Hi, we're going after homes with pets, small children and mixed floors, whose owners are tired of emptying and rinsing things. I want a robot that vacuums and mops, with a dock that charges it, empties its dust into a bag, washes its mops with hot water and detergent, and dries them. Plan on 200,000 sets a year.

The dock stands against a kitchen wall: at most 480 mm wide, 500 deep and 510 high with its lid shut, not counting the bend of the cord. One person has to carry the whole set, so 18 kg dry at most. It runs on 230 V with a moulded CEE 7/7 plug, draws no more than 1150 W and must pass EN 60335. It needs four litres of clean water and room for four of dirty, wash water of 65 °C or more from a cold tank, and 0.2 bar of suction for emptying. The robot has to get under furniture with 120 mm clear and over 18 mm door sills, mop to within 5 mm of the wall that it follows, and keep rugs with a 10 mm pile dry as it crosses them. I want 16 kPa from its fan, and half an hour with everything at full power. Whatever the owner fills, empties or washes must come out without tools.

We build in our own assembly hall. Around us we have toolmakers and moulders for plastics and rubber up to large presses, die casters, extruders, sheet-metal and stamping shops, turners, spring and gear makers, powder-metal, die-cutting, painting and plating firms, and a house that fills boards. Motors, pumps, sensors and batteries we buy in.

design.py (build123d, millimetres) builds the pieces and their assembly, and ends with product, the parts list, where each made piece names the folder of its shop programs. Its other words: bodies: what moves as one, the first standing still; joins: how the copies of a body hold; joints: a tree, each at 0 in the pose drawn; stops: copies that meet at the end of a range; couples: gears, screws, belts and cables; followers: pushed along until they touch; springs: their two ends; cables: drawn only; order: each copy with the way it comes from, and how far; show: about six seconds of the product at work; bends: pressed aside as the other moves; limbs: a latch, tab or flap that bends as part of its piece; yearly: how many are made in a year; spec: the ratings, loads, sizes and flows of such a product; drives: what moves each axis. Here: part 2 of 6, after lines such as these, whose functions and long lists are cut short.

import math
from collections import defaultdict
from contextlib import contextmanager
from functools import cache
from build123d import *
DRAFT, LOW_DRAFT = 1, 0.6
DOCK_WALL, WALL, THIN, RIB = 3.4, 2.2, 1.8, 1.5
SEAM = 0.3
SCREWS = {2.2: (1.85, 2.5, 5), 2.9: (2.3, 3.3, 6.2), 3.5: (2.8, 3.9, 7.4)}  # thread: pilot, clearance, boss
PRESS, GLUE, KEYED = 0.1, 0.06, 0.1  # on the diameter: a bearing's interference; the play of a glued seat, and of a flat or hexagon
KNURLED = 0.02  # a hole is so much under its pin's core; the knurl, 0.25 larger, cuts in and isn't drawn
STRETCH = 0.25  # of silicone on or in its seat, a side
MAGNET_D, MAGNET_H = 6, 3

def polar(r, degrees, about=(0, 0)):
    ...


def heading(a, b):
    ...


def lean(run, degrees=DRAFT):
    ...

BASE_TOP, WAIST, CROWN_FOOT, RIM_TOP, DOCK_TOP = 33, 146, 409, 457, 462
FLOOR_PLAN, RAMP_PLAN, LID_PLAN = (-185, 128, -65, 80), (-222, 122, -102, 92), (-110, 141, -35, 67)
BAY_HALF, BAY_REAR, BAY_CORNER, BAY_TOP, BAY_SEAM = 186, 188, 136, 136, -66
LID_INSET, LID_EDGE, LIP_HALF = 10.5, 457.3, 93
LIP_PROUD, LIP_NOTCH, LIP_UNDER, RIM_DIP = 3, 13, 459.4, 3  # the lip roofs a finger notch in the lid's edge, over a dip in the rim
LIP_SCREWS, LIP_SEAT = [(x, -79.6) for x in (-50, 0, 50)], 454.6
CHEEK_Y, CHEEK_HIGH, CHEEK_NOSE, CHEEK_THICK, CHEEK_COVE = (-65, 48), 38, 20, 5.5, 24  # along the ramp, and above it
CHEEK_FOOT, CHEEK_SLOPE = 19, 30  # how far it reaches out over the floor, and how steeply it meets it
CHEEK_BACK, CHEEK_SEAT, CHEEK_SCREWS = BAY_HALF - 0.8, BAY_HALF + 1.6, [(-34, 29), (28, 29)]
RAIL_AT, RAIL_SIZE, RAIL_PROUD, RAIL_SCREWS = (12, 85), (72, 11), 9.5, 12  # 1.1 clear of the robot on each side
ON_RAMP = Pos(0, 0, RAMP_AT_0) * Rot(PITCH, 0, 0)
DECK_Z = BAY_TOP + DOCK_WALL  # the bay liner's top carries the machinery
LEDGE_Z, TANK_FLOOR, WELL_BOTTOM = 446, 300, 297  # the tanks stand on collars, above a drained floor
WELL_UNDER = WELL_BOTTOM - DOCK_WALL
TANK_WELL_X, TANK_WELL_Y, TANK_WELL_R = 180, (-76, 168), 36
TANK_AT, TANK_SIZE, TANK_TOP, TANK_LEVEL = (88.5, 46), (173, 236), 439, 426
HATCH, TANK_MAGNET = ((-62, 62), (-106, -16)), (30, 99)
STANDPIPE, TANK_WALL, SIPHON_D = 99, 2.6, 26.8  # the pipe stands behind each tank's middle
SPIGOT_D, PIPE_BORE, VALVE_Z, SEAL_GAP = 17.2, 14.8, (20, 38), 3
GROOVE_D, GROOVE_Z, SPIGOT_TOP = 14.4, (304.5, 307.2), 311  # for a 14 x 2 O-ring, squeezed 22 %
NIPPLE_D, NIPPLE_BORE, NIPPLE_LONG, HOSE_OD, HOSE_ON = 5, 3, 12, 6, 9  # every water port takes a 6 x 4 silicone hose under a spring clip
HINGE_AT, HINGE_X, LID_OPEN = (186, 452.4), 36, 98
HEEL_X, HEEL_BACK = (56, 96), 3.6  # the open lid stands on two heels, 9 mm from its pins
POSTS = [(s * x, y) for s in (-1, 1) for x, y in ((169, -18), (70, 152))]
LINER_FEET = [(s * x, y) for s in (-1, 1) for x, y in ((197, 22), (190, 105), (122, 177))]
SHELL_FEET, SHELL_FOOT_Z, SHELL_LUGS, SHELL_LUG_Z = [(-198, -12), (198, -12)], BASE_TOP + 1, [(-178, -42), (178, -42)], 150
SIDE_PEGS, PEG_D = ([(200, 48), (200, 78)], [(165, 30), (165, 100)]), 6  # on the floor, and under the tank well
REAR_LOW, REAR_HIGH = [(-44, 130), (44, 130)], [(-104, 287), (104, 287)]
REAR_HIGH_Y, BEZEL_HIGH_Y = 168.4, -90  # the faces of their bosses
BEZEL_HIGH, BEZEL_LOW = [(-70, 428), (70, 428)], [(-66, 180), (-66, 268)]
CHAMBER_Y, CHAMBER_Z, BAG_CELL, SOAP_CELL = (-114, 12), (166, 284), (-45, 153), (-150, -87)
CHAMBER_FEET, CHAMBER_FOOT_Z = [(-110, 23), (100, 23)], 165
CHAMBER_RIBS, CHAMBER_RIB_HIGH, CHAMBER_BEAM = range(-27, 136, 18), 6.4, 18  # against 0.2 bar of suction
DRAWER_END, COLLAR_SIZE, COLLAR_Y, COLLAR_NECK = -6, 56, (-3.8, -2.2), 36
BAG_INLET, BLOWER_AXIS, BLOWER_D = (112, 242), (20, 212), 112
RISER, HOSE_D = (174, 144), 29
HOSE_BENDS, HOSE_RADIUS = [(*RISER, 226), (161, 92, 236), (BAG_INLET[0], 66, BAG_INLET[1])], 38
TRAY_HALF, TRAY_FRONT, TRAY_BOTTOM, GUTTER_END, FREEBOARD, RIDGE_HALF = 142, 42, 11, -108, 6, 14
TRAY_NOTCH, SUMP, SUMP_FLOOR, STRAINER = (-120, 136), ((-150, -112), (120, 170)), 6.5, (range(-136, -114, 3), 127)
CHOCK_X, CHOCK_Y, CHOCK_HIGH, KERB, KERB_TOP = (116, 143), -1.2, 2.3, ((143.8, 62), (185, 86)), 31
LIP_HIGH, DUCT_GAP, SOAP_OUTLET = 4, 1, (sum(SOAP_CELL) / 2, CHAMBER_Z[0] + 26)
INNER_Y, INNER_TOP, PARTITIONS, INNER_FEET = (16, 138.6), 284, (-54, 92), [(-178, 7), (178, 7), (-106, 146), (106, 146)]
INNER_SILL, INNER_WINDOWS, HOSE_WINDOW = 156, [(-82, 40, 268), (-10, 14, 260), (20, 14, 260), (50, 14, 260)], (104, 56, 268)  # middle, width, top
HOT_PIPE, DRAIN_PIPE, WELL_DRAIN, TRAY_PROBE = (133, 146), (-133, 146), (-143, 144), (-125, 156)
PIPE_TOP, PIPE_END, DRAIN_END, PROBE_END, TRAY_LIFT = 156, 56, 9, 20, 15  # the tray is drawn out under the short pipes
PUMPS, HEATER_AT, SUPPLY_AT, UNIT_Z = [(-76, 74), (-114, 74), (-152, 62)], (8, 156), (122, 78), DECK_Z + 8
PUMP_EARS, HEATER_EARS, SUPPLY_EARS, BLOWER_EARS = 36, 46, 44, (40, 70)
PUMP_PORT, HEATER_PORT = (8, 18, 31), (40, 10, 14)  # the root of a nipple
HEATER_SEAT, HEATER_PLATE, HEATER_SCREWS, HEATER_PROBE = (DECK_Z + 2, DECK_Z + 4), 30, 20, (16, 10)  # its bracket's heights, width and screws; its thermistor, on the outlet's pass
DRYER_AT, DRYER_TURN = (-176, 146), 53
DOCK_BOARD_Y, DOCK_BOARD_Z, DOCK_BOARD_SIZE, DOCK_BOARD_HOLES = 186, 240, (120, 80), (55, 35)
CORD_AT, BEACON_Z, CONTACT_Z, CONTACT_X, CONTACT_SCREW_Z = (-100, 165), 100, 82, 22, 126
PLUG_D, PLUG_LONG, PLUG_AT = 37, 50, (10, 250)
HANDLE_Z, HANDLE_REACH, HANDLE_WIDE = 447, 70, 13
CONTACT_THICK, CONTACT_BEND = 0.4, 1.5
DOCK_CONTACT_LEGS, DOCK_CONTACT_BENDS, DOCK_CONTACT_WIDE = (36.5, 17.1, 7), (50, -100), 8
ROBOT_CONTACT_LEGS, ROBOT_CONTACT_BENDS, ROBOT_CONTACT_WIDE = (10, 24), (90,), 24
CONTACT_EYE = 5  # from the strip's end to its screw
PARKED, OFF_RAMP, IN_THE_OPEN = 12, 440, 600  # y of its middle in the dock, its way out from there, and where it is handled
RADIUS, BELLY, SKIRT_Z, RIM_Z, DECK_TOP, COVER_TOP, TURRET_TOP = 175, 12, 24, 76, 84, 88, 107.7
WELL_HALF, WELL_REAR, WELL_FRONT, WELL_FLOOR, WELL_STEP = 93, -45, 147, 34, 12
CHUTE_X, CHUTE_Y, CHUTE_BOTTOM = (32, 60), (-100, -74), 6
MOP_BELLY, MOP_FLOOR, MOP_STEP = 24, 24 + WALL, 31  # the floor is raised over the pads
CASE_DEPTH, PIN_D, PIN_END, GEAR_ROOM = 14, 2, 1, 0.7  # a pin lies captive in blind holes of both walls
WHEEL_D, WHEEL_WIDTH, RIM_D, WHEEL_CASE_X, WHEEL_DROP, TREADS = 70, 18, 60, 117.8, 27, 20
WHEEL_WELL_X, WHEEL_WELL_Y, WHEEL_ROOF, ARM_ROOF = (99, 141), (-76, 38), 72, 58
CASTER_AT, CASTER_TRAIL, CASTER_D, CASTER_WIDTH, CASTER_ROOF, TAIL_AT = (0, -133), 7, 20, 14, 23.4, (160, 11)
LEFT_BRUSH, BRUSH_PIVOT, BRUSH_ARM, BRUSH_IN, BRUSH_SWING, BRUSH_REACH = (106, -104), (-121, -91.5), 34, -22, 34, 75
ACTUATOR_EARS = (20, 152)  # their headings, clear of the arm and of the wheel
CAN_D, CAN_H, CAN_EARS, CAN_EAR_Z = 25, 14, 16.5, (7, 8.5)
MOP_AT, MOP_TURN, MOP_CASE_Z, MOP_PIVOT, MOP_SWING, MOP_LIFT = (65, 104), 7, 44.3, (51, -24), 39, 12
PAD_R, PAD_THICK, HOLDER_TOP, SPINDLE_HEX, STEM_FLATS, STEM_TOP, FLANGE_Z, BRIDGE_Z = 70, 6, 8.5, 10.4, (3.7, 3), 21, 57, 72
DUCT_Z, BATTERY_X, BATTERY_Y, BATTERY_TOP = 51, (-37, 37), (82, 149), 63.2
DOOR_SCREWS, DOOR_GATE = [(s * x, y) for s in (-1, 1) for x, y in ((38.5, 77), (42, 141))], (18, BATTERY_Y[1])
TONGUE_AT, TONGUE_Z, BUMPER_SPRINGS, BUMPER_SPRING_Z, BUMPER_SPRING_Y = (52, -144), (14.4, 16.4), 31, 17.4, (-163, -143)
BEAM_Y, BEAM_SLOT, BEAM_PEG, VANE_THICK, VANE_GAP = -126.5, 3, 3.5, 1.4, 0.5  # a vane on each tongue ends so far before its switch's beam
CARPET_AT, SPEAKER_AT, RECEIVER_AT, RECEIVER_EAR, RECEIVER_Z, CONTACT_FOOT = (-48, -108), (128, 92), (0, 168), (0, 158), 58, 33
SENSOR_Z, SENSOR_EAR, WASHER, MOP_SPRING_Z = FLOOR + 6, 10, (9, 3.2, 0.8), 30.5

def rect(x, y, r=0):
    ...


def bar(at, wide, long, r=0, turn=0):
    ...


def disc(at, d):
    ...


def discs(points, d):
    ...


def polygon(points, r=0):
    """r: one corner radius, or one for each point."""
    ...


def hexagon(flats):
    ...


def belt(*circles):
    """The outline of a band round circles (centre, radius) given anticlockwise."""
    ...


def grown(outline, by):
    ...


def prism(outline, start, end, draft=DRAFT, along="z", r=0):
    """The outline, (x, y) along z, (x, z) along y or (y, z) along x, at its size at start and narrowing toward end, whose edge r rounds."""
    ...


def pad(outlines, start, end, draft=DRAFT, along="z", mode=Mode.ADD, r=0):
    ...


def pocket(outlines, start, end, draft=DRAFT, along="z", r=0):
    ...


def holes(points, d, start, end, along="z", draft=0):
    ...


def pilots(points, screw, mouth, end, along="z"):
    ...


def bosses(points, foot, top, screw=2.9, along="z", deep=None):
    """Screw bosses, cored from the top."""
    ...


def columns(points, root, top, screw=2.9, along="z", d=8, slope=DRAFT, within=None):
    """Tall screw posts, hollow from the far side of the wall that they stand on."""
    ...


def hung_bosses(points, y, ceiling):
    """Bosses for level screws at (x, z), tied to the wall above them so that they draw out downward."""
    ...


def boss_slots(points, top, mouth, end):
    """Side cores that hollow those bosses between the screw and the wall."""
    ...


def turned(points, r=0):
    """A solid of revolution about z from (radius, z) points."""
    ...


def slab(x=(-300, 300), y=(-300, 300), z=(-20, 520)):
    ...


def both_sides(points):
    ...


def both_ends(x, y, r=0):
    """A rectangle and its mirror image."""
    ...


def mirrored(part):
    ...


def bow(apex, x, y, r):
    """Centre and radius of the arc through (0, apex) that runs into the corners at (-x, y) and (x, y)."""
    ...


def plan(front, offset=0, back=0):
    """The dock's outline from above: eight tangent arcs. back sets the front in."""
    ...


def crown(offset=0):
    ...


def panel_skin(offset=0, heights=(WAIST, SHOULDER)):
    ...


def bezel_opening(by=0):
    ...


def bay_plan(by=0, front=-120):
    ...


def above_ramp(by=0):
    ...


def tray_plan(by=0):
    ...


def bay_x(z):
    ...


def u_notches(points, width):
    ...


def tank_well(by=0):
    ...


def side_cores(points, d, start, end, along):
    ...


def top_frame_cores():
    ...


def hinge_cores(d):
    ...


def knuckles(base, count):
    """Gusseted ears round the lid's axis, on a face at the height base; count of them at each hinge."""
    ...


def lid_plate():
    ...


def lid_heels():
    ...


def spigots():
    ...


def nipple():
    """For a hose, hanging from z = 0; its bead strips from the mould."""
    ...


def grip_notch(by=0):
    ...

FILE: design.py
def make_top_frame():
    recess = lambda by: plan(LID_PLAN, -LID_INSET + 1.6 + by)
    outlets = [*spigots(), WELL_DRAIN]
    with BuildPart() as frame:
        add(crown())
        add((crown(-DOCK_WALL) & slab(z=(0, RIM_TOP - 6))).cut(prism(recess(1.6), LEDGE_Z - DOCK_WALL, DOCK_TOP, -DRAFT), prism(rect((-150, 150), (HINGE_AT[0] - 6, 210)), LEDGE_Z - DOCK_WALL, DOCK_TOP, -3)), mode=Mode.SUBTRACT)
        pocket(recess(0), RIM_TOP + 1, LEDGE_Z)
        dip = polygon([(-LIP_HALF - 9, RIM_TOP + 1), (3 - LIP_HALF, RIM_TOP - RIM_DIP), (LIP_HALF - 3, RIM_TOP - RIM_DIP), (LIP_HALF + 9, RIM_TOP + 1)], [0, 20, 20, 0])
        pocket(dip, -125, TANK_WELL_Y[0], 0, "y")  # finger room under the lid's lip
        add(bezel_opening(SEAM), mode=Mode.SUBTRACT)
        pocket(grip_notch(), -220, 220, 0, "x")  # the grips carry the dock by these
        pad(tank_well(DOCK_WALL), LEDGE_Z, WELL_UNDER)
        pocket(tank_well(), LEDGE_Z, WELL_BOTTOM, r=1.8)
        pad(bar((0, TANK_AT[1]), 2, 180), WELL_BOTTOM - 1, TANK_FLOOR + 20, LOW_DRAFT)
        pad([bar((side * x, y), 2.4, 60) for side in (-1, 1) for x, y in ((24, -20), (24, 110), (150, 90))], WELL_BOTTOM - 1, TANK_FLOOR)  # bearers for the tanks
        pad(discs(spigots(), SPIGOT_D + 0.2), WELL_BOTTOM - 1, GROOVE_Z[0], LOW_DRAFT)  # water spigots up to the tanks
        pad(discs(spigots(), GROOVE_D + 0.04), GROOVE_Z[0], GROOVE_Z[1], 0.5)
        pad(discs(spigots(), GROOVE_D - 1.4), GROOVE_Z[1], SPIGOT_TOP - 1.5, 0.5)
        add([nipple().moved(Pos(*at, WELL_UNDER)) for at in outlets])  # the third drains the well into the sump
        holes(outlets, NIPPLE_BORE + 0.2, WELL_BOTTOM + 1, WELL_UNDER - NIPPLE_LONG - 1, draft=LOW_DRAFT)
        holes(spigots(), 10.4, SPIGOT_TOP, WELL_BOTTOM, draft=DRAFT)
        pad(discs(POSTS, 14), WELL_BOTTOM - 1, TANK_FLOOR)  # collars keep spilt water from the screws
        holes(POSTS, 8.6, TANK_FLOOR + 1, WELL_BOTTOM, draft=DRAFT)
        holes(POSTS, SCREWS[3.5][1], TANK_FLOOR, WELL_UNDER - 1)
        pad(discs(both_sides(SIDE_PEGS[1]), PEG_D), WELL_UNDER + 1, WELL_UNDER - 7, 2)
        hung_bosses(REAR_HIGH, (REAR_HIGH_Y - 13, REAR_HIGH_Y), WELL_UNDER)
        hung_bosses(BEZEL_HIGH, (BEZEL_HIGH_Y, TANK_WELL_Y[0] - 1.5), LEDGE_Z - DOCK_WALL)
        pocket(rect((-150, 150), (HINGE_AT[0] - 3, 210)), RIM_TOP + 1, 447.4, 3)  # the rim is low behind, where the lid swings and its pins go in
        add(knuckles(LEDGE_Z - 0.5, 4))
        opened = [heel.rotate(Axis((0, *HINGE_AT), (-1, 0, 0)), LID_OPEN) for heel in lid_heels()]
        add([prism(outline, LEDGE_Z - 0.5, HINGE_AT[1] - 4.3, 3).cut(*opened) for outline in both_ends((HEEL_X[0] + 2, HEEL_X[1] - 2), (HINGE_AT[0] + 6.4, HINGE_AT[0] + 8.6))])  # the open lid's heels stand on these
        pad(discs(both_sides([(120, TANK_WELL_Y[0] - 7)]), 4), LEDGE_Z - 1, DOCK_TOP - DOCK_WALL)  # the lid rests on these
        add(sum(top_frame_cores().values(), []), mode=Mode.SUBTRACT)
    return frame.part


def make_spigot_cap():
    """Welded on a spigot, it closes the O-ring's groove and leads the tank on."""
    r, low = SPIGOT_D / 2, GROOVE_Z[1]
    with BuildPart() as cap:
        add(turned([(6.52, low), (r, low), (r - 0.05, low + 1.4), (r - 1.5, SPIGOT_TOP), (5.2, SPIGOT_TOP), (5.2, SPIGOT_TOP - 1.5), (6.5, SPIGOT_TOP - 1.5)]))
    return cap.part


def lid_cores():
    return hinge_cores(3.25)


def about_lid_front(points, r=0):
    """A section, (distance in from the lid's edge, z), run along the lid's front."""
    (_, centre), radius = bow(*LID_PLAN)
    section = polygon([(radius - LID_INSET - u, z) for u, z in points], r).moved(Plane.XZ.location)
    return Solid.revolve(section, 12, Axis.Z).moved(Location((0, centre), -96))


def make_lid():
    under, (_, centre), radius = DOCK_TOP - DOCK_WALL, *bow(*LID_PLAN)
    notch = (rect((-LIP_HALF - 0.2, LIP_HALF + 0.2), (-150, 0)) - disc((0, centre), 2 * (radius - LID_INSET - LIP_NOTCH - WALL - 0.2))).face()
    with BuildPart() as lid:
        add(lid_plate())
        pocket(plan(LID_PLAN, -LID_INSET - 3.4), LID_EDGE - 1.5, under, 55)
        pocket(notch, LID_EDGE - 1.5, DOCK_TOP + 1, -DRAFT)
        bosses(LIP_SCREWS, under + 0.5, LIP_SEAT, 2.2, deep=5.2)
        pocket(both_ends((HINGE_X - 18, HINGE_X + 18), (HINGE_AT[0] - 6, 200)), LID_EDGE - 2, LID_EDGE - 0.1, 0)  # clears the frame's knuckles
        pad([bar((x, 45), RIB, 230) for x in (-150, -75, 0, 75, 150)] + [bar((0, y), 340, RIB) for y in (-30, 45, 120)], under + 0.5, under - 4)
        add([ear & (lid_plate() + slab(z=(LEDGE_Z, LID_EDGE))) for ear in knuckles(under + 0.5, 3)])
        add(lid_heels())
        add(sum(lid_cores().values(), []), mode=Mode.SUBTRACT)
    return lid.part


def make_lid_lip():
    """A bevelled handle let into the lid's edge. Its back wall shuts the finger notch, and its flange is screwed under the lid."""
    back, low = LIP_NOTCH + WALL, LIP_SEAT - 2
    section = [(-LIP_PROUD, LIP_UNDER), (LIP_NOTCH - 0.2, LIP_UNDER), (LIP_NOTCH, low), (back + 12, low), (back + 12, LIP_SEAT), (back + 0.1, LIP_SEAT), (back - 0.1, DOCK_TOP), (5, DOCK_TOP), (0.1 - LIP_PROUD, LIP_UNDER + 1)]
    with BuildPart() as lip:
        add(about_lid_front(section, [0, 1.2, 1.5, 0, 0, 1, 0, 6, 0.6]))
        pad(rect((-LIP_HALF, LIP_HALF), (-120, TANK_WELL_Y[0] - 0.3)), DOCK_TOP, low, mode=Mode.INTERSECT)
        holes(LIP_SCREWS, SCREWS[2.2][1], low - 1, LIP_SEAT + 0.1)
    return lip.part


def cheek_screws():
    return [tuple((ON_RAMP * Pos(0, y, z)).position)[1:] for y, z in CHEEK_SCREWS]


def cheek_body(by=0):
    """A round-ended plate on the wall whose face curves down into the floor; by sets it in."""
    (front, rear), top, low = CHEEK_Y, CHEEK_HIGH - by, CHEEK_HIGH - 2 * CHEEK_NOSE - 3 + by
    face, knee, reach = CHEEK_BACK - CHEEK_THICK + by, 1.5 + lean(CHEEK_FOOT, CHEEK_SLOPE) - 0.6 * by, 3 * CHEEK_FOOT
    outline = polygon([(front + by, low), (rear - by, low), (rear - by, top), (front + by, top)], [CHEEK_NOSE - by, 0, 8 - by, CHEEK_NOSE - by])
    foot = knee - lean(reach, CHEEK_SLOPE)
    section = polygon([(face, top + 5), (face, knee), (face - reach, foot), (BAY_HALF + 1, foot), (BAY_HALF + 1, top + 5)], [0, CHEEK_COVE + by, 0, 0, 0])
    return prism(outline, CHEEK_BACK, face - reach, along="x") & prism(section, front - 5, rear + 5, 0, "y")


@cache
def make_right_cheek():
    """In the ramp's frame. The pair steers a robot that comes in askew onto the wheel tracks."""
    body, face = cheek_body(), CHEEK_BACK - CHEEK_THICK
    front = [f for f in body.faces() if f.normal_at().X < -0.2]
    rim = [edge for f in front for edge in f.edges() if sum(edge in g.edges() for g in front) == 1 and edge.center().Z > -3.5]
    with BuildPart() as cheek:
        add(body.fillet(2, rim))
        add(cheek_body(2.4) & prism(rect((-100, 100), (2.2, 60)), CHEEK_BACK, face - CHEEK_COVE, along="x"), mode=Mode.SUBTRACT)
        pad(rect((-100, 100), (0, 60)), BAY_HALF, face - CHEEK_FOOT, LOW_DRAFT, "x", Mode.INTERSECT)
        for at, (_, z) in zip(CHEEK_SCREWS, cheek_screws()):
            pad(disc(at, SCREWS[2.2][2]), bay_x(z + 2.5), face + 1.5, -LOW_DRAFT, "x")
            pilots([at], 2.2, BAY_HALF, face + 1.2, "x")
    return cheek.part


def make_left_cheek():
    return mirrored(make_right_cheek())


def rail_screws():
    return [(RAIL_AT[0] + way * RAIL_SCREWS, RAIL_AT[1]) for way in (-1, 1)]


def make_guide_rail():
    """Its back is on z = 0. The pair centres the parked robot on the contacts."""
    half, wide = RAIL_SIZE[0] / 2, RAIL_SIZE[1]
    body = lambda by: prism(polygon([(3 * by - half, 0), (half - 3 * by, 0), (half - 19 - by / 2, RAIL_PROUD - by), (19 + by / 2 - half, RAIL_PROUD - by)]), -wide, wide, 0, "y") & prism(bar((0, 0), 2 * half - 4 - 2 * by, wide - 2 * by, 3 - by), 0, RAIL_PROUD + 1)
    with BuildPart() as rail:
        add(body(0))
        add(body(THIN), mode=Mode.SUBTRACT)
        pad(discs(both_sides([(RAIL_SCREWS, 0)]), wide - 2), RAIL_PROUD - 1, 0, LOW_DRAFT)
        pilots(both_sides([(RAIL_SCREWS, 0)]), 2.9, 0, RAIL_PROUD - THIN)
    return rail.part


def dryer_ears():
    return [polar(side * 34, DRYER_TURN, DRYER_AT) for side in (-1, 1)]


def cell(x, by=0):
    return rect((x[0] - by, x[1] + by), (CHAMBER_Z[0] - by, CHAMBER_Z[1] + by), 8 + by)


def unit_ears():
    """Screw bosses on the liner for the pumps, the supply and the blower."""
    return ([(x, y + s * PUMP_EARS) for x, y in PUMPS for s in (-1, 1)]
            + [(SUPPLY_AT[0], SUPPLY_AT[1] + s * SUPPLY_EARS) for s in (-1, 1)] + [(BLOWER_AXIS[0] + s * (BLOWER_D / 2 + 6), y) for s in (-1, 1) for y in BLOWER_EARS])


def beside_heater(reach):
    return [(HEATER_AT[0] + s * reach, HEATER_AT[1]) for s in (-1, 1)]


def liner_cores():
    x, y = BAY_HALF - 5, BAY_REAR - 5
    cores = {name: side_cores(rail_screws(), SCREWS[2.9][1], side * x, side * (x + 12), "x") + side_cores(cheek_screws(), SCREWS[2.2][1], side * x, side * (x + 12), "x") for name, side in (("+X", 1), ("-X", -1))}
    for name, side in (("+X", 1), ("-X", -1)):
        cores[name] += side_cores(cheek_screws(), 4.8, side * CHEEK_SEAT, side * (x + 12), "x")
    windows = [bar((side * CONTACT_X, CONTACT_Z + 4), 11, 28, 2) for side in (-1, 1)] + [bar((0, BEACON_Z), 22.3, 10.3, 2.1)]
    cores["+Y"] = side_cores(REAR_LOW, SCREWS[3.5][0], y - 4.5, y + 12, "y") + side_cores(contact_screws(), SCREWS[2.9][0], y - 4, y + 12, "y") + [prism(o, y, y + 12, 0, "y") for o in windows]
    cores["+Y"] += boss_slots(REAR_LOW + contact_screws(), BAY_TOP + 0.6, y + 12, y - 4)
    return cores


def contact_screws():
    return both_sides([(CONTACT_X, CONTACT_SCREW_Z)])


def dryer_opening(by=0):
    """Warm air comes into the bay here."""
    return prism(bar(polar(17, DRYER_TURN - 90, DRYER_AT), 36 + 2 * by, 18, turn=DRYER_TURN), BASE_TOP - 1, BASE_TOP + 26 + by, 3)


def make_bay_liner():
    with BuildPart() as liner:
        pad(bay_plan(DOCK_WALL), BASE_TOP, DECK_Z)
        pad([bar(at, 13, 13, 4) for at in LINER_FEET] + [bar((x * 0.965, y * 0.965), 13, 13, 4) for x, y in LINER_FEET], BASE_TOP, BASE_TOP + DOCK_WALL)
        pocket(bay_plan(front=-130), BASE_TOP, BAY_TOP)
        add(slab(y=(-200, BAY_SEAM + SEAM)), mode=Mode.SUBTRACT)
        add(dryer_opening(), mode=Mode.SUBTRACT)
        holes(LINER_FEET, SCREWS[3.5][1], BASE_TOP + 4, BASE_TOP - 1)
        columns(POSTS, BAY_TOP, WELL_UNDER, 3.5, d=11, slope=1.5)  # posts under the tanks
        bosses(SHELL_LUGS, DECK_Z - 1, SHELL_LUG_Z, 3.5)
        bosses(CHAMBER_FEET, DECK_Z - 1, CHAMBER_FOOT_Z, 3.5)
        bosses(unit_ears(), DECK_Z - 1, UNIT_Z, 2.9)
        pad(discs(beside_heater(HEATER_SCREWS), SCREWS[2.9][2]), BAY_TOP + 1, BAY_TOP - 4.5)
        bosses(beside_heater(HEATER_SCREWS), DECK_Z - 1, HEATER_SEAT[0], deep=8.3)
        pad(discs(INNER_FEET, SCREWS[3.5][2]), BAY_TOP + 1, BAY_TOP - 8.5)
        pilots(INNER_FEET, 3.5, DECK_Z, BAY_TOP - 7.2)
        pipes = [HOT_PIPE, DRAIN_PIPE, WELL_DRAIN, TRAY_PROBE]
        pad(discs(pipes, 8.8), DECK_Z - 1, PIPE_TOP - NIPPLE_LONG)
        holes(pipes, NIPPLE_D + GLUE, BAY_TOP - 1, PIPE_TOP)
        hung_bosses(REAR_LOW + contact_screws(), (BAY_REAR - 11, BAY_REAR), BAY_TOP)
        pad([bar((x, -30), RIB, 66) for x in (-120, -18, 54, 126)], CHAMBER_Z[0] - 2.1, DECK_Z - 1, -LOW_DRAFT)  # bearers for the bag chamber
        add(sum(liner_cores().values(), []), mode=Mode.SUBTRACT)
    return liner.part

# ================================================================ the dock's inside
def make_wash_tray():
    """Hot water runs from the right pipe into a gutter whose brim the pads wipe. The ribs wring them, and the water leaves through a strainer into the sump."""
    basins = both_sides([(MOP_AT[0], MOP_AT[1] + PARKED)])
    bottom, top, (x, y), ridge = TRAY_BOTTOM + 2, 44, HOT_PIPE, (TRAY_FRONT + 8, BAY_REAR - 11)
    right, front = TRAY_HALF + 5, y - 5.2
    outline = lambda by: tray_plan(by).cut(rect((-170, TRAY_NOTCH[0] - by), (TRAY_NOTCH[1] + by, 220), 3 - by)).face()  # the notch passes the drain pipe and the probe
    gutter = lambda by: polygon([(right, front - by), (GUTTER_END - by, front - by), (GUTTER_END - by, y + by), (x - 7 - by, y + by), (x - 7 - by, y + 25), (right, y + 25)])
    swept = [prism(o, 15, top + 1, -3) for o in (*discs(basins, 2 * PAD_R), rect((-170, 170), (0, KERB[0][1] + 8)), rect((-130, -100), (TRAY_NOTCH[1] + 8, 200)), *both_ends((38, 116), (156, 200)))]
    with BuildPart() as fittings:
        pad(rect((-RIDGE_HALF, RIDGE_HALF), ridge), bottom - 1, top)  # for the tail wheel, cored from below
        add(prism(gutter(2), bottom - 1, top, LOW_DRAFT) & prism(outline(-1), top, TRAY_BOTTOM))
        pocket(gutter(0), bottom - 1, top, -LOW_DRAFT)
        pad([bar(polar(38, turn, at), 58, 2.2, 1, turn) for at in basins for turn in (30, 90, 150, 210, 270, 330) if abs(polar(66, turn, at)[0]) > 12 and math.dist(polar(68, turn, at), (0, 60)) < 135], bottom - 1, top, LOW_DRAFT)  # scrubbing ribs
        add(above_ramp(0.2), mode=Mode.SUBTRACT)
    with BuildPart() as tray:
        pad(outline(0), top, TRAY_BOTTOM)
        pocket(outline(-2), top, bottom)
        add([above_ramp(-FREEBOARD), *(room & above_ramp(0.2) for room in swept)], mode=Mode.SUBTRACT)  # the rim stands above the water wherever the pads leave room
        add(fittings.part)
        cored = [rect((side * 1, side * (RIDGE_HALF - 2)), span) for side in (-1, 1) for span in ((ridge[0] + 2, front - 2), (y + 2, ridge[1] - 2))]
        add([prism(o, TRAY_BOTTOM, top, LOW_DRAFT).cut(above_ramp(2.2)) for o in cored], mode=Mode.SUBTRACT)
        pocket([bar((x, STRAINER[1]), 1.4, 10, 0.6) for x in STRAINER[0]], TRAY_BOTTOM, bottom + 0.1)
    return tray.part


def inner_plan(by=0):
    return (bay_plan(by - 5) & rect((-200, 200), (-100, INNER_Y[1] + by))).face()


def inner_opening(by=0):
    """The frame's open front leans back, for its mould's shut-off."""
    return prism(rect((-250, 250), (-200, INNER_Y[0] - 1.3 + by)), DECK_Z, INNER_TOP + 1, -3)


def inner_frame_cores():
    """Windows for the hoses and leads."""
    window = lambda middle, wide, top: rect((middle - wide / 2, middle + wide / 2), (INNER_SILL, top), 5)
    return {"+Y": [prism(window(*size), INNER_Y[1] - 8, INNER_Y[1] + 2, -DRAFT, "y") for size in INNER_WINDOWS], "+X": [prism(window(*HOSE_WINDOW), 138, 182, -DRAFT, "x")]}


def make_inner_frame():
    """A hood that quietens the blower and parts the pumps from the mains supply."""
    with BuildPart() as frame:
        pad(inner_plan(), DECK_Z, INNER_TOP, LOW_DRAFT)
        pad([bar(at, 14, 20, 3) for at in INNER_FEET[2:]], DECK_Z, DECK_Z + DOCK_WALL)
        pocket(inner_plan(-DOCK_WALL), DECK_Z, INNER_TOP - DOCK_WALL, LOW_DRAFT)
        add(inner_opening(), mode=Mode.SUBTRACT)
        (x, y), front = INNER_FEET[1], INNER_Y[0] - 1.6
        foot = [(x - 7, y - 7), (x + 8, y - 7), (x + 8, front + 14), (x, front + 14), (x, front), (x - 7, front)]
        pad([polygon([(side * a, b) for a, b in foot], [2, 2, 2, 0, 0, 0]) for side in (-1, 1)], DECK_Z, DECK_Z + DOCK_WALL)
        add([prism(rect((x - 0.75, x + 0.75), (32, 150)), DECK_Z, INNER_TOP - 1, -0.5) & prism(inner_plan(-1), DECK_Z, INNER_TOP, LOW_DRAFT) for x in PARTITIONS])
        add(sum(inner_frame_cores().values(), []), mode=Mode.SUBTRACT)
        holes(INNER_FEET, SCREWS[3.5][1], DECK_Z - 1, DECK_Z + 4)
    return frame.part


def make_heater_bracket():
    """It keeps the hot block and its screws off the liner, and shields the deck under them."""
    (low, top), foot = HEATER_SEAT, DECK_Z + 0.5
    ears, screws = beside_heater(HEATER_EARS), beside_heater(HEATER_SCREWS)
    with BuildPart() as bracket:
        pad(bar(HEATER_AT, 2 * HEATER_EARS + 8, HEATER_PLATE, 6), top, foot)
        pocket(bar(HEATER_AT, 2 * HEATER_EARS - 5, HEATER_PLATE - 2 * RIB, 4), foot, low, r=0.6)
        pad(discs(screws, SCREWS[2.9][2] + 4), low, foot)
        holes(screws, SCREWS[2.9][2] + 1, foot, low, draft=15)  # over the liner's bosses
        pad(discs(ears, SCREWS[2.9][2]), UNIT_Z, top, -LOW_DRAFT)
        pilots(ears, 2.9, UNIT_Z, foot)
        holes(screws, SCREWS[2.9][1], low, top)
    return bracket.part


def make_lid_liner():
    under = DOCK_TOP - DOCK_WALL
    with BuildPart() as liner:
        pad(tank_well(-1), under, under - 6.2, 10)
        pocket(tank_well(-3.2), under, under - 4, 10)
    return liner.part


def tank_plan(by=0):
    return bar((0, 0), TANK_SIZE[0] + 2 * by, TANK_SIZE[1] + 2 * by, 32 + by)


def hatch_plan(by=0):
    return rect(*((low - by, high + by) for low, high in HATCH), 24 + by)


def make_tank():
    """4.5 litres to the top of the standpipe, through which the water comes and goes."""
    pipe, socket = (0, STANDPIPE), SPIGOT_TOP + 1
    with BuildPart() as tank:
        pad(tank_plan(), TANK_TOP, TANK_FLOOR)
        pocket(tank_plan(-TANK_WALL), TANK_TOP, TANK_FLOOR + TANK_WALL)
        pad(disc(pipe, PIPE_BORE + 4), TANK_FLOOR + 1, TANK_LEVEL, LOW_DRAFT)
        pad(disc(pipe, 21.5), TANK_FLOOR + 1, socket + 2)
        holes([pipe], PIPE_BORE, TANK_FLOOR, TANK_TOP, draft=LOW_DRAFT)
        holes([pipe], SPIGOT_D + 0.45, TANK_FLOOR, socket, draft=0.5)
        holes([pipe], SPIGOT_D + 2, TANK_FLOOR, TANK_FLOOR + 1.6, draft=30)
        pad(disc(TANK_MAGNET, 10), TANK_FLOOR + 1, TANK_FLOOR + MAGNET_H + 2)
        holes([TANK_MAGNET], MAGNET_D - PRESS, TANK_FLOOR, TANK_FLOOR + MAGNET_H)
    return tank.part


def tank_top_cores():
    x = TANK_SIZE[0] / 2
    return {name: side_cores([(0, HANDLE_Z)], 3.3, side * (x - 21), side * (x + 2), "x") for name, side in (("+X", 1), ("-X", -1))}


def make_tank_top():
    """Welded on the tank. Each leg of the handle is pinned between two of its lugs, clear of the hatch."""
    x, top = TANK_SIZE[0] / 2, TANK_TOP + TANK_WALL
    lug = polygon([(-9, top - 1), (9, top - 1), (5, HANDLE_Z + 5), (-5, HANDLE_Z + 5)], [0, 0, 4, 4])
    cheeks = [side * at for side in (-1, 1) for at in (x - TANK_WALL / 2 - 0.1, x - 1.5 * TANK_WALL - HANDLE_WIDE - 0.6)]
    with BuildPart() as plate:
        pad(tank_plan(), TANK_TOP, top)
        pad(tank_plan(-TANK_WALL - 0.2), TANK_TOP, TANK_TOP - 3, 3)  # locates it for welding
        pocket(tank_plan(-TANK_WALL - 2), TANK_TOP - 3, TANK_TOP)
        pad(hatch_plan(2), TANK_TOP, TANK_TOP - 6)
        pocket(hatch_plan(), top, TANK_TOP - 7)
        add([prism(lug, at - 2, at + 2, 0, "x") & prism(bar((at, 0), TANK_WALL - 0.1, 24), top - 1, HANDLE_Z + 6, LOW_DRAFT) for at in cheeks])
        pad(bar((0, HANDLE_REACH - 1), 30, 2), top - 1, HANDLE_Z - 3)  # the handle lies on this
        holes([(-40, STANDPIPE)], 2, TANK_TOP - 1, top + 1)  # vent
        add(sum(tank_top_cores().values(), []), mode=Mode.SUBTRACT)
    return plate.part


def make_siphon():
    """A bell over the clean tank's standpipe, so that the pump draws from the tank's floor."""
    foot, top = TANK_FLOOR + TANK_WALL, TANK_LEVEL + 4.5
    with BuildPart() as bell:
        pad(disc((0, 0), SIPHON_D), foot + 3, top, LOW_DRAFT)
        pad([disc((0, 0), SIPHON_D) & bar(polar(SIPHON_D / 2, 120 * k - 90), 10, 16, turn=120 * k - 90) for k in range(3)], foot + 3, foot, 0)
        holes([(0, 0)], SIPHON_D - 3.2, foot, top - 1.6, draft=LOW_DRAFT)
    return bell.part


def make_check_valve():
    """It holds the water's head, so that neither tank's standpipe runs out when the tank is lifted, and the clean tank can't siphon into the tray."""
    low, top = VALVE_Z
    with BuildPart() as valve:
        pad(disc((0, 0), 14), low, top, 0)
        pad(disc((0, 0), PIPE_BORE - 2 * lean(low + 1, LOW_DRAFT) + 0.04), low + 1, low + 3, 0)  # its welding bead
        holes([(0, 0)], 9, low, top)
    return valve.part


def make_tank_lid():
    seat, top = TANK_TOP + TANK_WALL, HANDLE_Z - 3
    with BuildPart() as lid:
        pad(hatch_plan(3), seat, top)
        pad(hatch_plan(-SEAL_GAP), seat, seat - 8)
        pocket(hatch_plan(-SEAL_GAP - THIN), seat - 8, seat)
        pad(bar((0, HATCH[1][0] + 8), 40, 2), top - 1, top + 7)  # finger tab
    return lid.part


def fin_seal(wall, gap, top, foot):
    """A band on a lid's plug with a thin fin, which the wall bends in by a seventh; about 30 N draws the lid."""
    with BuildPart() as seal:
        pad(wall(0.9 - gap), foot, top)
        pad(wall(0.4), foot, foot + 0.7, 0)
        pocket(wall(-gap - STRETCH), top, foot)
    return seal.part


def make_tank_seal():
    return fin_seal(hatch_plan, SEAL_GAP, TANK_TOP + TANK_WALL, TANK_TOP + TANK_WALL - 6)


def handle_cores():
    x = TANK_SIZE[0] / 2 - TANK_WALL
    return {name: side_cores([(0, 0)], 3 - KNURLED, side * (x - HANDLE_WIDE - 1), side * x, "x") for name, side in (("+X", 1), ("-X", -1))}


def make_tank_handle():
    """About its hinge, lying flat."""
    x = TANK_SIZE[0] / 2 - TANK_WALL - 0.3
    outline = lambda by: polygon([(by - x, 3), (by - x, by - HANDLE_REACH), (x - by, by - HANDLE_REACH), (x - by, 3)], [0, 24 - by, 24 - by, 0])
    with BuildPart() as handle:
        pad(outline(0), -3, 3)
        pocket(outline(HANDLE_WIDE), -3, 3, -DRAFT)
        pocket((outline(2).cut(outline(HANDLE_WIDE - 2)) & rect((-x, x), (-HANDLE_REACH, -3.4))).face(), -3, 1)
        add(sum(handle_cores().values(), []), mode=Mode.SUBTRACT)
    return handle.part


def make_bag_chamber():
    (front, back), (low, top) = CHAMBER_Y, CHAMBER_Z
    ribbed = cell(BAG_CELL, 2.6).fuse(*(rect((x - 1.7, x + 1.7), (low - 2.6 - CHAMBER_RIB_HIGH, top + 2.6 + CHAMBER_RIB_HIGH)) for x in CHAMBER_RIBS)).clean().face()
    ribbed = ribbed.fillet_2d(1.35, [v for v in ribbed.vertices() if abs(abs(v.Y - (low + top) / 2) - (top - low) / 2 - 2.6) < 0.01 and CHAMBER_RIBS[0] - 2 < v.X < CHAMBER_RIBS[-1] + 2])
    with BuildPart() as chamber:
        pad([ribbed, cell(SOAP_CELL, 2.6)], front + 1, back, 0.5, "y")
        pad(cell((SOAP_CELL[0], BAG_CELL[1]), 5), front, front + 2.6, along="y")
        pad(rect((BAG_CELL[0] - 4.6, BAG_CELL[1] + 4.6), (low - CHAMBER_BEAM, top + CHAMBER_BEAM), 4), front + 0.4, front + 3.8, along="y")  # beams over and under the drawer's opening
        fillet([edge for face in chamber.faces().filter_by(Plane.XZ) if face.center().Y < front + 4 and face.normal_at().Y > 0 for wire in face.inner_wires() for edge in wire.edges()], 1.35)
        pad([rect((x - 1, x + 1), (low + 1, top - 5)) for x in (-20, 60, 84)], back - 1, back + 6, along="y")
        pad(disc(BAG_INLET, HOSE_D - 3), back - 1, back + 15, along="y")
        pad(disc(BLOWER_AXIS, 54), back - 1, back + 6, along="y")
        holes([BLOWER_AXIS], 49.4, back + 6, back, "y", DRAFT)
        pocket([cell(BAG_CELL), cell(SOAP_CELL)], front, back - 2.6, LOW_DRAFT, "y", 1.4)
        pad(disc(BAG_INLET, HOSE_D - 3), back - 2, back - 18, LOW_DRAFT, "y")
        pad(disc(BAG_INLET, HOSE_D - 3.4), back - 18, back - 22, 16, "y")  # its cone finds the bag's collar
        holes([BAG_INLET], HOSE_D - 7.4, back - 22, back + 16, "y", LOW_DRAFT)
        pocket([bar((BLOWER_AXIS[0] + dx, BLOWER_AXIS[1]), 5, 2 * math.sqrt(22 ** 2 - (abs(dx) + 2) ** 2), 2) for dx in (-15, -7.5, 0, 7.5, 15)], back - 3, back + 1, 0, "y")
        pad(disc(SOAP_OUTLET, 12), back - 1, back + 7.5, along="y")  # the cartridge plugs in here, and the hose stays on
        pad(disc(SOAP_OUTLET, NIPPLE_D), back + 7, back + 7.5 + NIPPLE_LONG, LOW_DRAFT, "y")
        holes([SOAP_OUTLET], 8.2, back - 3, back + 5.5, "y", LOW_DRAFT)
        holes([SOAP_OUTLET], 2.6, back + 5, back + 8.5 + NIPPLE_LONG, "y", LOW_DRAFT)
        bosses(BEZEL_LOW, front + 14, front, 3.5, "y", 12)
        pad([rect((x - 8, x + 8), (CHAMBER_FOOT_Z, CHAMBER_FOOT_Z + DOCK_WALL)) for x, _ in CHAMBER_FEET], back - 1, back + 16, 0, "y")
        pocket(u_notches(CHAMBER_FEET, SCREWS[3.5][1]), CHAMBER_FOOT_Z - 1, CHAMBER_FOOT_Z + 4, 0)
    return chamber.part


def make_drawer_gasket():
    with BuildPart() as gasket:
        pad(cell(BAG_CELL, 4.6).moved(Pos(-sum(BAG_CELL) / 2, -sum(CHAMBER_Z) / 2)), 0, 3, 0)
        pocket(cell(BAG_CELL, 1.4).moved(Pos(-sum(BAG_CELL) / 2, -sum(CHAMBER_Z) / 2)), 0, 3, 0)
    return gasket.part


def make_blower_gasket():
    with BuildPart() as gasket:
        pad(disc((0, 0), 57), 0, 3.5, 0)
        holes([(0, 0)], 48.8, 0, 3.5)
    return gasket.part


def make_bag_drawer():
    face = CHAMBER_Y[0] - 2.2
    pull = bar((sum(BAG_CELL) / 2, CHAMBER_Z[1] - 24), 70, 22, 8)
    with BuildPart() as drawer:
        pad(cell(BAG_CELL, -0.3), face, DRAWER_END, LOW_DRAFT, "y")
        pocket(cell(BAG_CELL, -3.8), face, DRAWER_END, -0.5, "y")
        pocket(rect((BAG_CELL[0] - 5, BAG_CELL[1] + 5), (CHAMBER_Z[1] - 16, 320)), face, DRAWER_END + 1, -DRAFT, "y")
        pad(cell(BAG_CELL, 4.5), face, face - 2.6, along="y")
        pad(grown(pull, 2), face, face + 10, along="y")
        pocket(pull, face - 2.6, face + 8, along="y")
        fins = [bar((x, sum(CHAMBER_Z) / 2 - 10), 2.4, 30) for x in (BAG_CELL[0] + 16, BAG_CELL[1] - 30)]
        add([prism(fin, face - 2, face - 40, 0.5, "y") & panel_skin(0.08) for fin in fins])  # the front panel holds it on its gasket
    return drawer.part


def make_collar_holder():
    """Welded across the drawer's corner. The bag's card collar slides down between its rails, and it pushes the collar onto the inlet."""
    (x, z), half, back = BAG_INLET, COLLAR_SIZE / 2, COLLAR_Y[1] + 0.3
    low, top = CHAMBER_Z[0] + 1.6, CHAMBER_Z[1] - 19
    plate = polygon([(x - half - 12, low), (BAG_CELL[1] - 1.6, low), (BAG_CELL[1] - 1.6, top), (x - half - 4, top)], [0, 6.6, 2, 2])
    with BuildPart() as holder:
        pad(plate, DRAWER_END, COLLAR_Y[0] - 0.2, along="y")
        pad([bar((x + side * (half + 1.3), (z - half + top - 5) / 2), 2, top - z + half - 1) for side in (-1, 1)] + [bar((x, z - half - 1), COLLAR_SIZE + 2, 2)], DRAWER_END + 1, back + 1.6, LOW_DRAFT, "y")
        lips = [bar((x + side * (half - 0.6), z + 8), 4.4, 14) for side in (-1, 1)]
        pad(lips, back + 1.6, back, 0, "y")
        pocket([bar((x + side * (half - 1.7), z + 8), 4.4, 16) for side in (-1, 1)], DRAWER_END, back, LOW_DRAFT, "y")  # windows mould the lips
        pocket(u_notches([BAG_INLET], COLLAR_NECK + 1), DRAWER_END, back, 0, "y")
    return holder.part


def make_dust_bag():
    back = DRAWER_END - 1
    with BuildPart() as bag:
        pad(cell(BAG_CELL, -3.7), CHAMBER_Y[0] + 10, back, -0.5, "y")
        pad(disc(BAG_INLET, COLLAR_NECK), back, COLLAR_Y[0], 0, "y")
        pad(bar(BAG_INLET, COLLAR_SIZE, COLLAR_SIZE, 3), *COLLAR_Y, 0, "y")
        pocket(cell(BAG_CELL, -4.8), CHAMBER_Y[0] + 11, back - 1.2, -0.5, "y")
        holes([BAG_INLET], HOSE_D - 3.2, back - 2, COLLAR_Y[1], "y")
    return bag.part


def make_detergent_cartridge():
    with BuildPart() as cartridge:
        pad(cell(SOAP_CELL, -0.4).moved(Pos(0, -0.38)), CHAMBER_Y[0], CHAMBER_Y[1] - 2.7, LOW_DRAFT, "y", r=2)  # 0.4 clear at the sides, lying on the cell's floor
        pad(bar((sum(SOAP_CELL) / 2, sum(CHAMBER_Z) / 2), 30, 4), CHAMBER_Y[0], CHAMBER_Y[0] - 7, along="y")
        pad(disc(SOAP_OUTLET, 8), CHAMBER_Y[1] - 3, CHAMBER_Y[1] + 5, 0, "y")
    return cartridge.part


def feet(points, screw=2.9):
    """A bought unit's foot plate, 2.5 thick on z = 0."""
    pad([belt(((0, 0), 5), (at, 5)) for at in points], 0, 2.5, 0)
    holes(points, SCREWS[screw][1], 0, 2.5)


def pump_ports():
    x, y, z = PUMP_PORT
    pad(discs([(-x, y), (x, y)], NIPPLE_D), z - 1, z + NIPPLE_LONG, 0)  # their barbs aren't drawn


def make_pump():
    with BuildPart() as pump:
        feet([(0, -PUMP_EARS), (0, PUMP_EARS)])
        pad(disc((0, 16), 28), -30, 5, 0, "y")
        pad(rect((-16, 16), (0, PUMP_PORT[2]), 6), 5, 30, 0, "y")
        pump_ports()
    return pump.part


def make_dosing_pump():
    """Its rollers pinch the tube shut at rest, so that no detergent seeps."""
    with BuildPart() as pump:
        feet([(0, -PUMP_EARS), (0, PUMP_EARS)])
        pad(disc((0, 14), 25), -30, 10, 0, "y")
        pad(polygon([(-15, 0), (15, 0), (15, PUMP_PORT[2]), (-15, PUMP_PORT[2])], [10, 10, 3, 3]), 10, 26, 0, "y")
        pump_ports()
    return pump.part


def make_water_heater():
    """It lies flat, with its ports pointing sideways under the board's cover; detergent joins beside the inlet."""
    x, y, z = HEATER_PORT
    with BuildPart() as heater:
        feet([(-HEATER_EARS, 0), (HEATER_EARS, 0)])
        pad(rect((-16, 16), (0, 22), 3), -x, x, 0, "x")
        pad(disc((y, z), NIPPLE_D), -x - NIPPLE_LONG, x + NIPPLE_LONG, 0, "x")
        pad(disc((-y, z), NIPPLE_D), -x - NIPPLE_LONG, 0, 0, "x")
        pad(bar((-30, 0), 6.3, 0.8), 21, 28, 0)  # earth tab
        pad(disc(HEATER_PROBE, 6), 21, 26, 0)  # thermistor
        pad(bar((0, -7), 40, 15, 3), 21, 28, 0)  # terminals, thermostat and thermal fuse under a sealed cap
    return heater.part


def make_power_supply():
    with BuildPart() as supply:
        feet([(0, -SUPPLY_EARS), (0, SUPPLY_EARS)])
        pad(bar((0, 0), 51, 78, 2), 0, 28, 0)
    return supply.part


def make_blower():
    """Its foot is on z = 0 and its inlet faces -y."""
    high, r, inlet = BLOWER_AXIS[1] - UNIT_Z, BLOWER_D / 2, CHAMBER_Y[1] + 1.5
    ears = [(side * (r + 6), y) for side in (-1, 1) for y in BLOWER_EARS]
    with BuildPart() as blower:
        pad(rect((-r - 11, r + 11), (BLOWER_EARS[0] - 6, BLOWER_EARS[1] + 6), 4), 0, 2.5, 0)
        holes(ears, SCREWS[2.9][1], 0, 2.5)
        pad(rect((-30, 30), BLOWER_EARS), 2, 30, 0)
        add(turned([(20, 0), (24.4, 0), (24.4, 7), (30, 7), (r, 16), (r, 62), (38, 66), (38, 112), (14, 120), (0, 120), (0, 12), (20, 12)]).moved(Pos(0, inlet, high) * Rot(-90, 0, 0)))
    return blower.part


def make_dryer():
    with BuildPart() as dryer:
        feet([(-34, 0), (34, 0)], 3.5)
        pad(bar((0, 0), 56, 24, 4), 0, 110, 0)
        pad(rect((-16, 16), (-17, 0)), 1, 24, 0)
        pocket(rect((-14, 14), (-17, 6)), 14, 22, 0)  # above the spray from the pads
        holes([(0, 78)], 40, 12, 4, "y")
    return dryer.part


def make_suction_hose():
    start, end = (*RISER, BASE_TOP + 1), (BAG_INLET[0], CHAMBER_Y[1] + 1, BAG_INLET[1])
    with BuildPart() as riser:
        with BuildLine():
            FilletPolyline(start, *HOSE_BENDS, end, radius=HOSE_RADIUS)
        with BuildSketch(Plane(start)):
            Circle(HOSE_D / 2)
            Circle(HOSE_D / 2 - 2.3, mode=Mode.SUBTRACT)
        sweep()
    return riser.part


def make_level_sensor():
    with BuildPart() as probe:
        pad(bar((0, 0), 24, 12, 2), 0, 5, 0)
    return probe.part


def make_tank_switch():
    """It senses the dirty tank's magnet through the well's floor; without the tank no pump runs."""
    with BuildPart() as switch:
        pad(bar((0, 0), 14, 10, 1), 0, 4, 0)
    return switch.part


def make_tray_probe():
    """Two electrodes, which the water bridges 4 mm under the tray's front lip."""
    with BuildPart() as probe:
        pad(disc((0, 0), NIPPLE_D), PROBE_END + 10, PIPE_TOP - NIPPLE_LONG, 0)
        pad(disc((0, 0), 8), PIPE_TOP - NIPPLE_LONG, PIPE_TOP - 6, 0)
        pad(discs([(-1.5, 0), (1.5, 0)], 1), PROBE_END, PROBE_END + 10, 0)
    return probe.part


def make_beacon():
    with BuildPart() as beacon:
        pad(bar((0, 0), 22 - GLUE, 10 - GLUE, 2), 0, DOCK_WALL + 0.2, 0, "y")
        pad(bar((0, 0), 28, 16, 2), DOCK_WALL + 0.2, DOCK_WALL + 5, 0, "y")
    return beacon.part


def bent_strip(legs, bends, wide):
    """A strip along +x with its underside on z = 0; positive bends fold up."""
    at, way = (0, CONTACT_THICK / 2), 0
    with BuildLine(mode=Mode.PRIVATE) as line:
        for leg, angle in zip(legs, [*bends, 0]):
            Line(at, at := polar(leg, way, at))
            if angle:
                r, side = CONTACT_BEND + CONTACT_THICK / 2, math.copysign(90, angle)
                centre = polar(r, way + side, at)
                ThreePointArc(at, polar(r, way - side + angle / 2, centre), at := polar(r, way - side + angle, centre))
                way += angle
    section = Plane((0, 0, CONTACT_THICK / 2), x_dir=(0, 1, 0), z_dir=(1, 0, 0)).location
    return Solid.sweep(bar((0, 0), wide, CONTACT_THICK).moved(section), line.wire().moved(Plane.XZ.location))


def make_dock_contact():
    with BuildPart() as contact:
        add(bent_strip(DOCK_CONTACT_LEGS, DOCK_CONTACT_BENDS, DOCK_CONTACT_WIDE))
        holes([(CONTACT_EYE, 0)], SCREWS[2.9][1], -1, 1)
    return contact.part


def make_dock_board():
    with BuildPart() as board:
        pad(bar((0, 0), *DOCK_BOARD_SIZE), 0, 1.6, 0)
        holes(both_sides([(DOCK_BOARD_HOLES[0], up * DOCK_BOARD_HOLES[1]) for up in (-1, 1)]), 3.2, 0, 1.6)
    return board.part


def make_plug():
    """CEE 7/7: pins 4.8 x 19 at 19 centres. The cord leaves along +z."""
    with BuildPart() as plug:
        add(turned([(0, 0), (PLUG_D / 2, 0), (PLUG_D / 2, 18), (12, 30), (6, 36), (5, PLUG_LONG), (0, PLUG_LONG)], [0, 1, 3, 4, 3, 0, 0]))
        pad(discs([(-9.5, 0), (9.5, 0)], 4.8), 0, -19, 0)
    return plug.part


def make_gland():
    with BuildPart() as gland:
        pad(disc((0, 0), 12), -8, 0, 0)
        pad(hexagon(15), 0, 3.5, 0)
        add(turned([(0, 3.5), (6, 3.5), (6, 5.5), (8.35, 5.5), (8.35, 16), (6, 22), (0, 22)]))
        holes([(0, 0)], 6.5, -8, 22)
    return gland.part


def make_gland_nut():
    with BuildPart() as nut:
        pad(hexagon(18), 0, 6, 0)
        holes([(0, 0)], 12, 0, 6)
    return nut.part


# ================================================================ the robot's body
def well_plan(by=0, rear=None):
    half, r, back = WELL_HALF + by, WELL_FRONT + by, WELL_REAR + (by if rear is None else rear)
    face = (disc((0, 0), 2 * r) & rect((-half, half), (-200, back))).face()
    face = face.fillet_2d(22 + by, [v for v in face.vertices() if abs(abs(v.X) - half) < 0.01 and v.Y < back - 1])
    return face.fillet_2d(max(7 + by, 1), [v for v in face.vertices() if abs(v.Y - back) < 0.01])


def well_step(by=0):
    y, z = WELL_REAR + by * 0.7, WELL_FLOOR - by * 0.7
    return prism(polygon([(y - WELL_STEP - 10, z - 10), (y + 10, z - 10), (y + 10, z + WELL_STEP + 10)]), -120, 120, 0, "x")


def well(by=0):
    """The bin's room: a tub with a step over the roller."""
    return prism(well_plan(by), DECK_TOP, WELL_FLOOR - by).cut(well_step(by))


def well_wall_y(z):
    return WELL_REAR - lean(DECK_TOP - z)


def port(size, by=0):
    (x0, x1), (z0, z1) = size
    return rect((x0 - by, x1 + by), (z0 - by, z1 + by), 2.5 + by)


def chute(by=0):
    return rect((CHUTE_X[0] - by, CHUTE_X[1] + by), (CHUTE_Y[0] - by, CHUTE_Y[1] + by), 3 + by)


def wheel_wells(by=0):
    """Rooms for the arm with its motor, and for the wheel; by grows them to their outside."""
    (x0, x1), (y0, y1) = WHEEL_WELL_X, WHEEL_WELL_Y
    low = polygon([(x0 - by, y0 - by), (145 + by, y0 - by), (156 + by, -50), (156 + by, -30 + by), (x1 + by, -30 + by), (x1 + by, y1 + by), (x0 - by, y1 + by)], [2 + by, 4 + by, 4 + by, 3 + by, 0, 2 + by, 2 + by])
    high = rect((WHEEL_CASE_X + 0.8 - by, x1 - 0.3 + by), (-y1 - by, y1 - 0.3 + by), 2 + by)
    rooms = [prism(low, BELLY - (0 if by else 1), ARM_ROOF + by, LOW_DRAFT), prism(high, BELLY + 20, WHEEL_ROOF + by, LOW_DRAFT)]
    return rooms + [room.mirror(Plane.YZ) for room in rooms]


def can_ears(at, turn):
    return [polar(side * CAN_EARS, turn, at) for side in (-1, 1)]


def actuator_ears(at):
    return [polar(CAN_EARS, turn, at) for turn in ACTUATOR_EARS]


def brush_at(swung=0):
    return polar(BRUSH_ARM, BRUSH_IN - swung, BRUSH_PIVOT)


def mop_place(side):
    """side -1 is the robot's right, which swings."""
    return Pos(side * MOP_AT[0], MOP_AT[1], MOP_CASE_Z) * Rot(0, 0, -90 - side * MOP_TURN)


def mop_pivot(side):
    at = (mop_place(side) * Pos(MOP_PIVOT[0], -side * MOP_PIVOT[1])).position
    return at.X, at.Y


def arc_slot(pivot, start, sweep, d):
    r, first = math.dist(pivot, start), heading(pivot, start)
    path = Edge.make_three_point_arc(*(polar(r, first + sweep * k / 2, pivot) for k in range(3)))
    with BuildSketch(mode=Mode.PRIVATE) as slot:
        SlotArc(path, d)
    return slot.face()


def horn_x():
    return WHEEL_CASE_X - CASE_DEPTH + 1.6


def switch_places():
    """Optical switches, with the turn of their ears: two slotted ones behind the bumper's tongues, two reflective ones beside the wheel arms' horns."""
    return ([((side * TONGUE_AT[0], BEAM_Y), 90 + side * 90, SENSOR_Z) for side in (-1, 1)]
            + [((side * (horn_x() + 8.5), -47), -90, ARM_ROOF + 2 + 6) for side in (-1, 1)])


def battery_plan(by=0):
    return rect((BATTERY_X[0] - by, BATTERY_X[1] + by), (BATTERY_Y[0] - by, BATTERY_Y[1] + by))


def door_plan(by=0):
    return [battery_plan(by), *(belt(((x, y), 3 + by), ((0.8 * x, max(y, BATTERY_Y[0] + 7)), 3 + by)) for x, y in DOOR_SCREWS)]


def chassis_cores():
    vents = [bar((side * x, 50), 3, 30, 1.4) for side in (-1, 1) for x in range(64, 101, 6)]
    windows = [bar((side * CONTACT_X, 47), ROBOT_CONTACT_WIDE - 2, 18, 2) for side in (-1, 1)] + [bar((0, RECEIVER_Z + 4.5), 18, 7, 2)]
    return {"+Y": [prism(o, y := math.sqrt((RADIUS - 4.5) ** 2 - (abs(o.center().X) + 2) ** 2), y + 12, -DRAFT, "y") for o in vents + windows],
            "+X": side_cores([TAIL_AT], 3 - KNURLED, -12, 12, "x")}


def over_pads(by=0):
    return prism(rect((-200, 200), (MOP_STEP - by, 220)), BELLY - 1 + by, MOP_BELLY + by, 3, r=WALL / 2 + by)
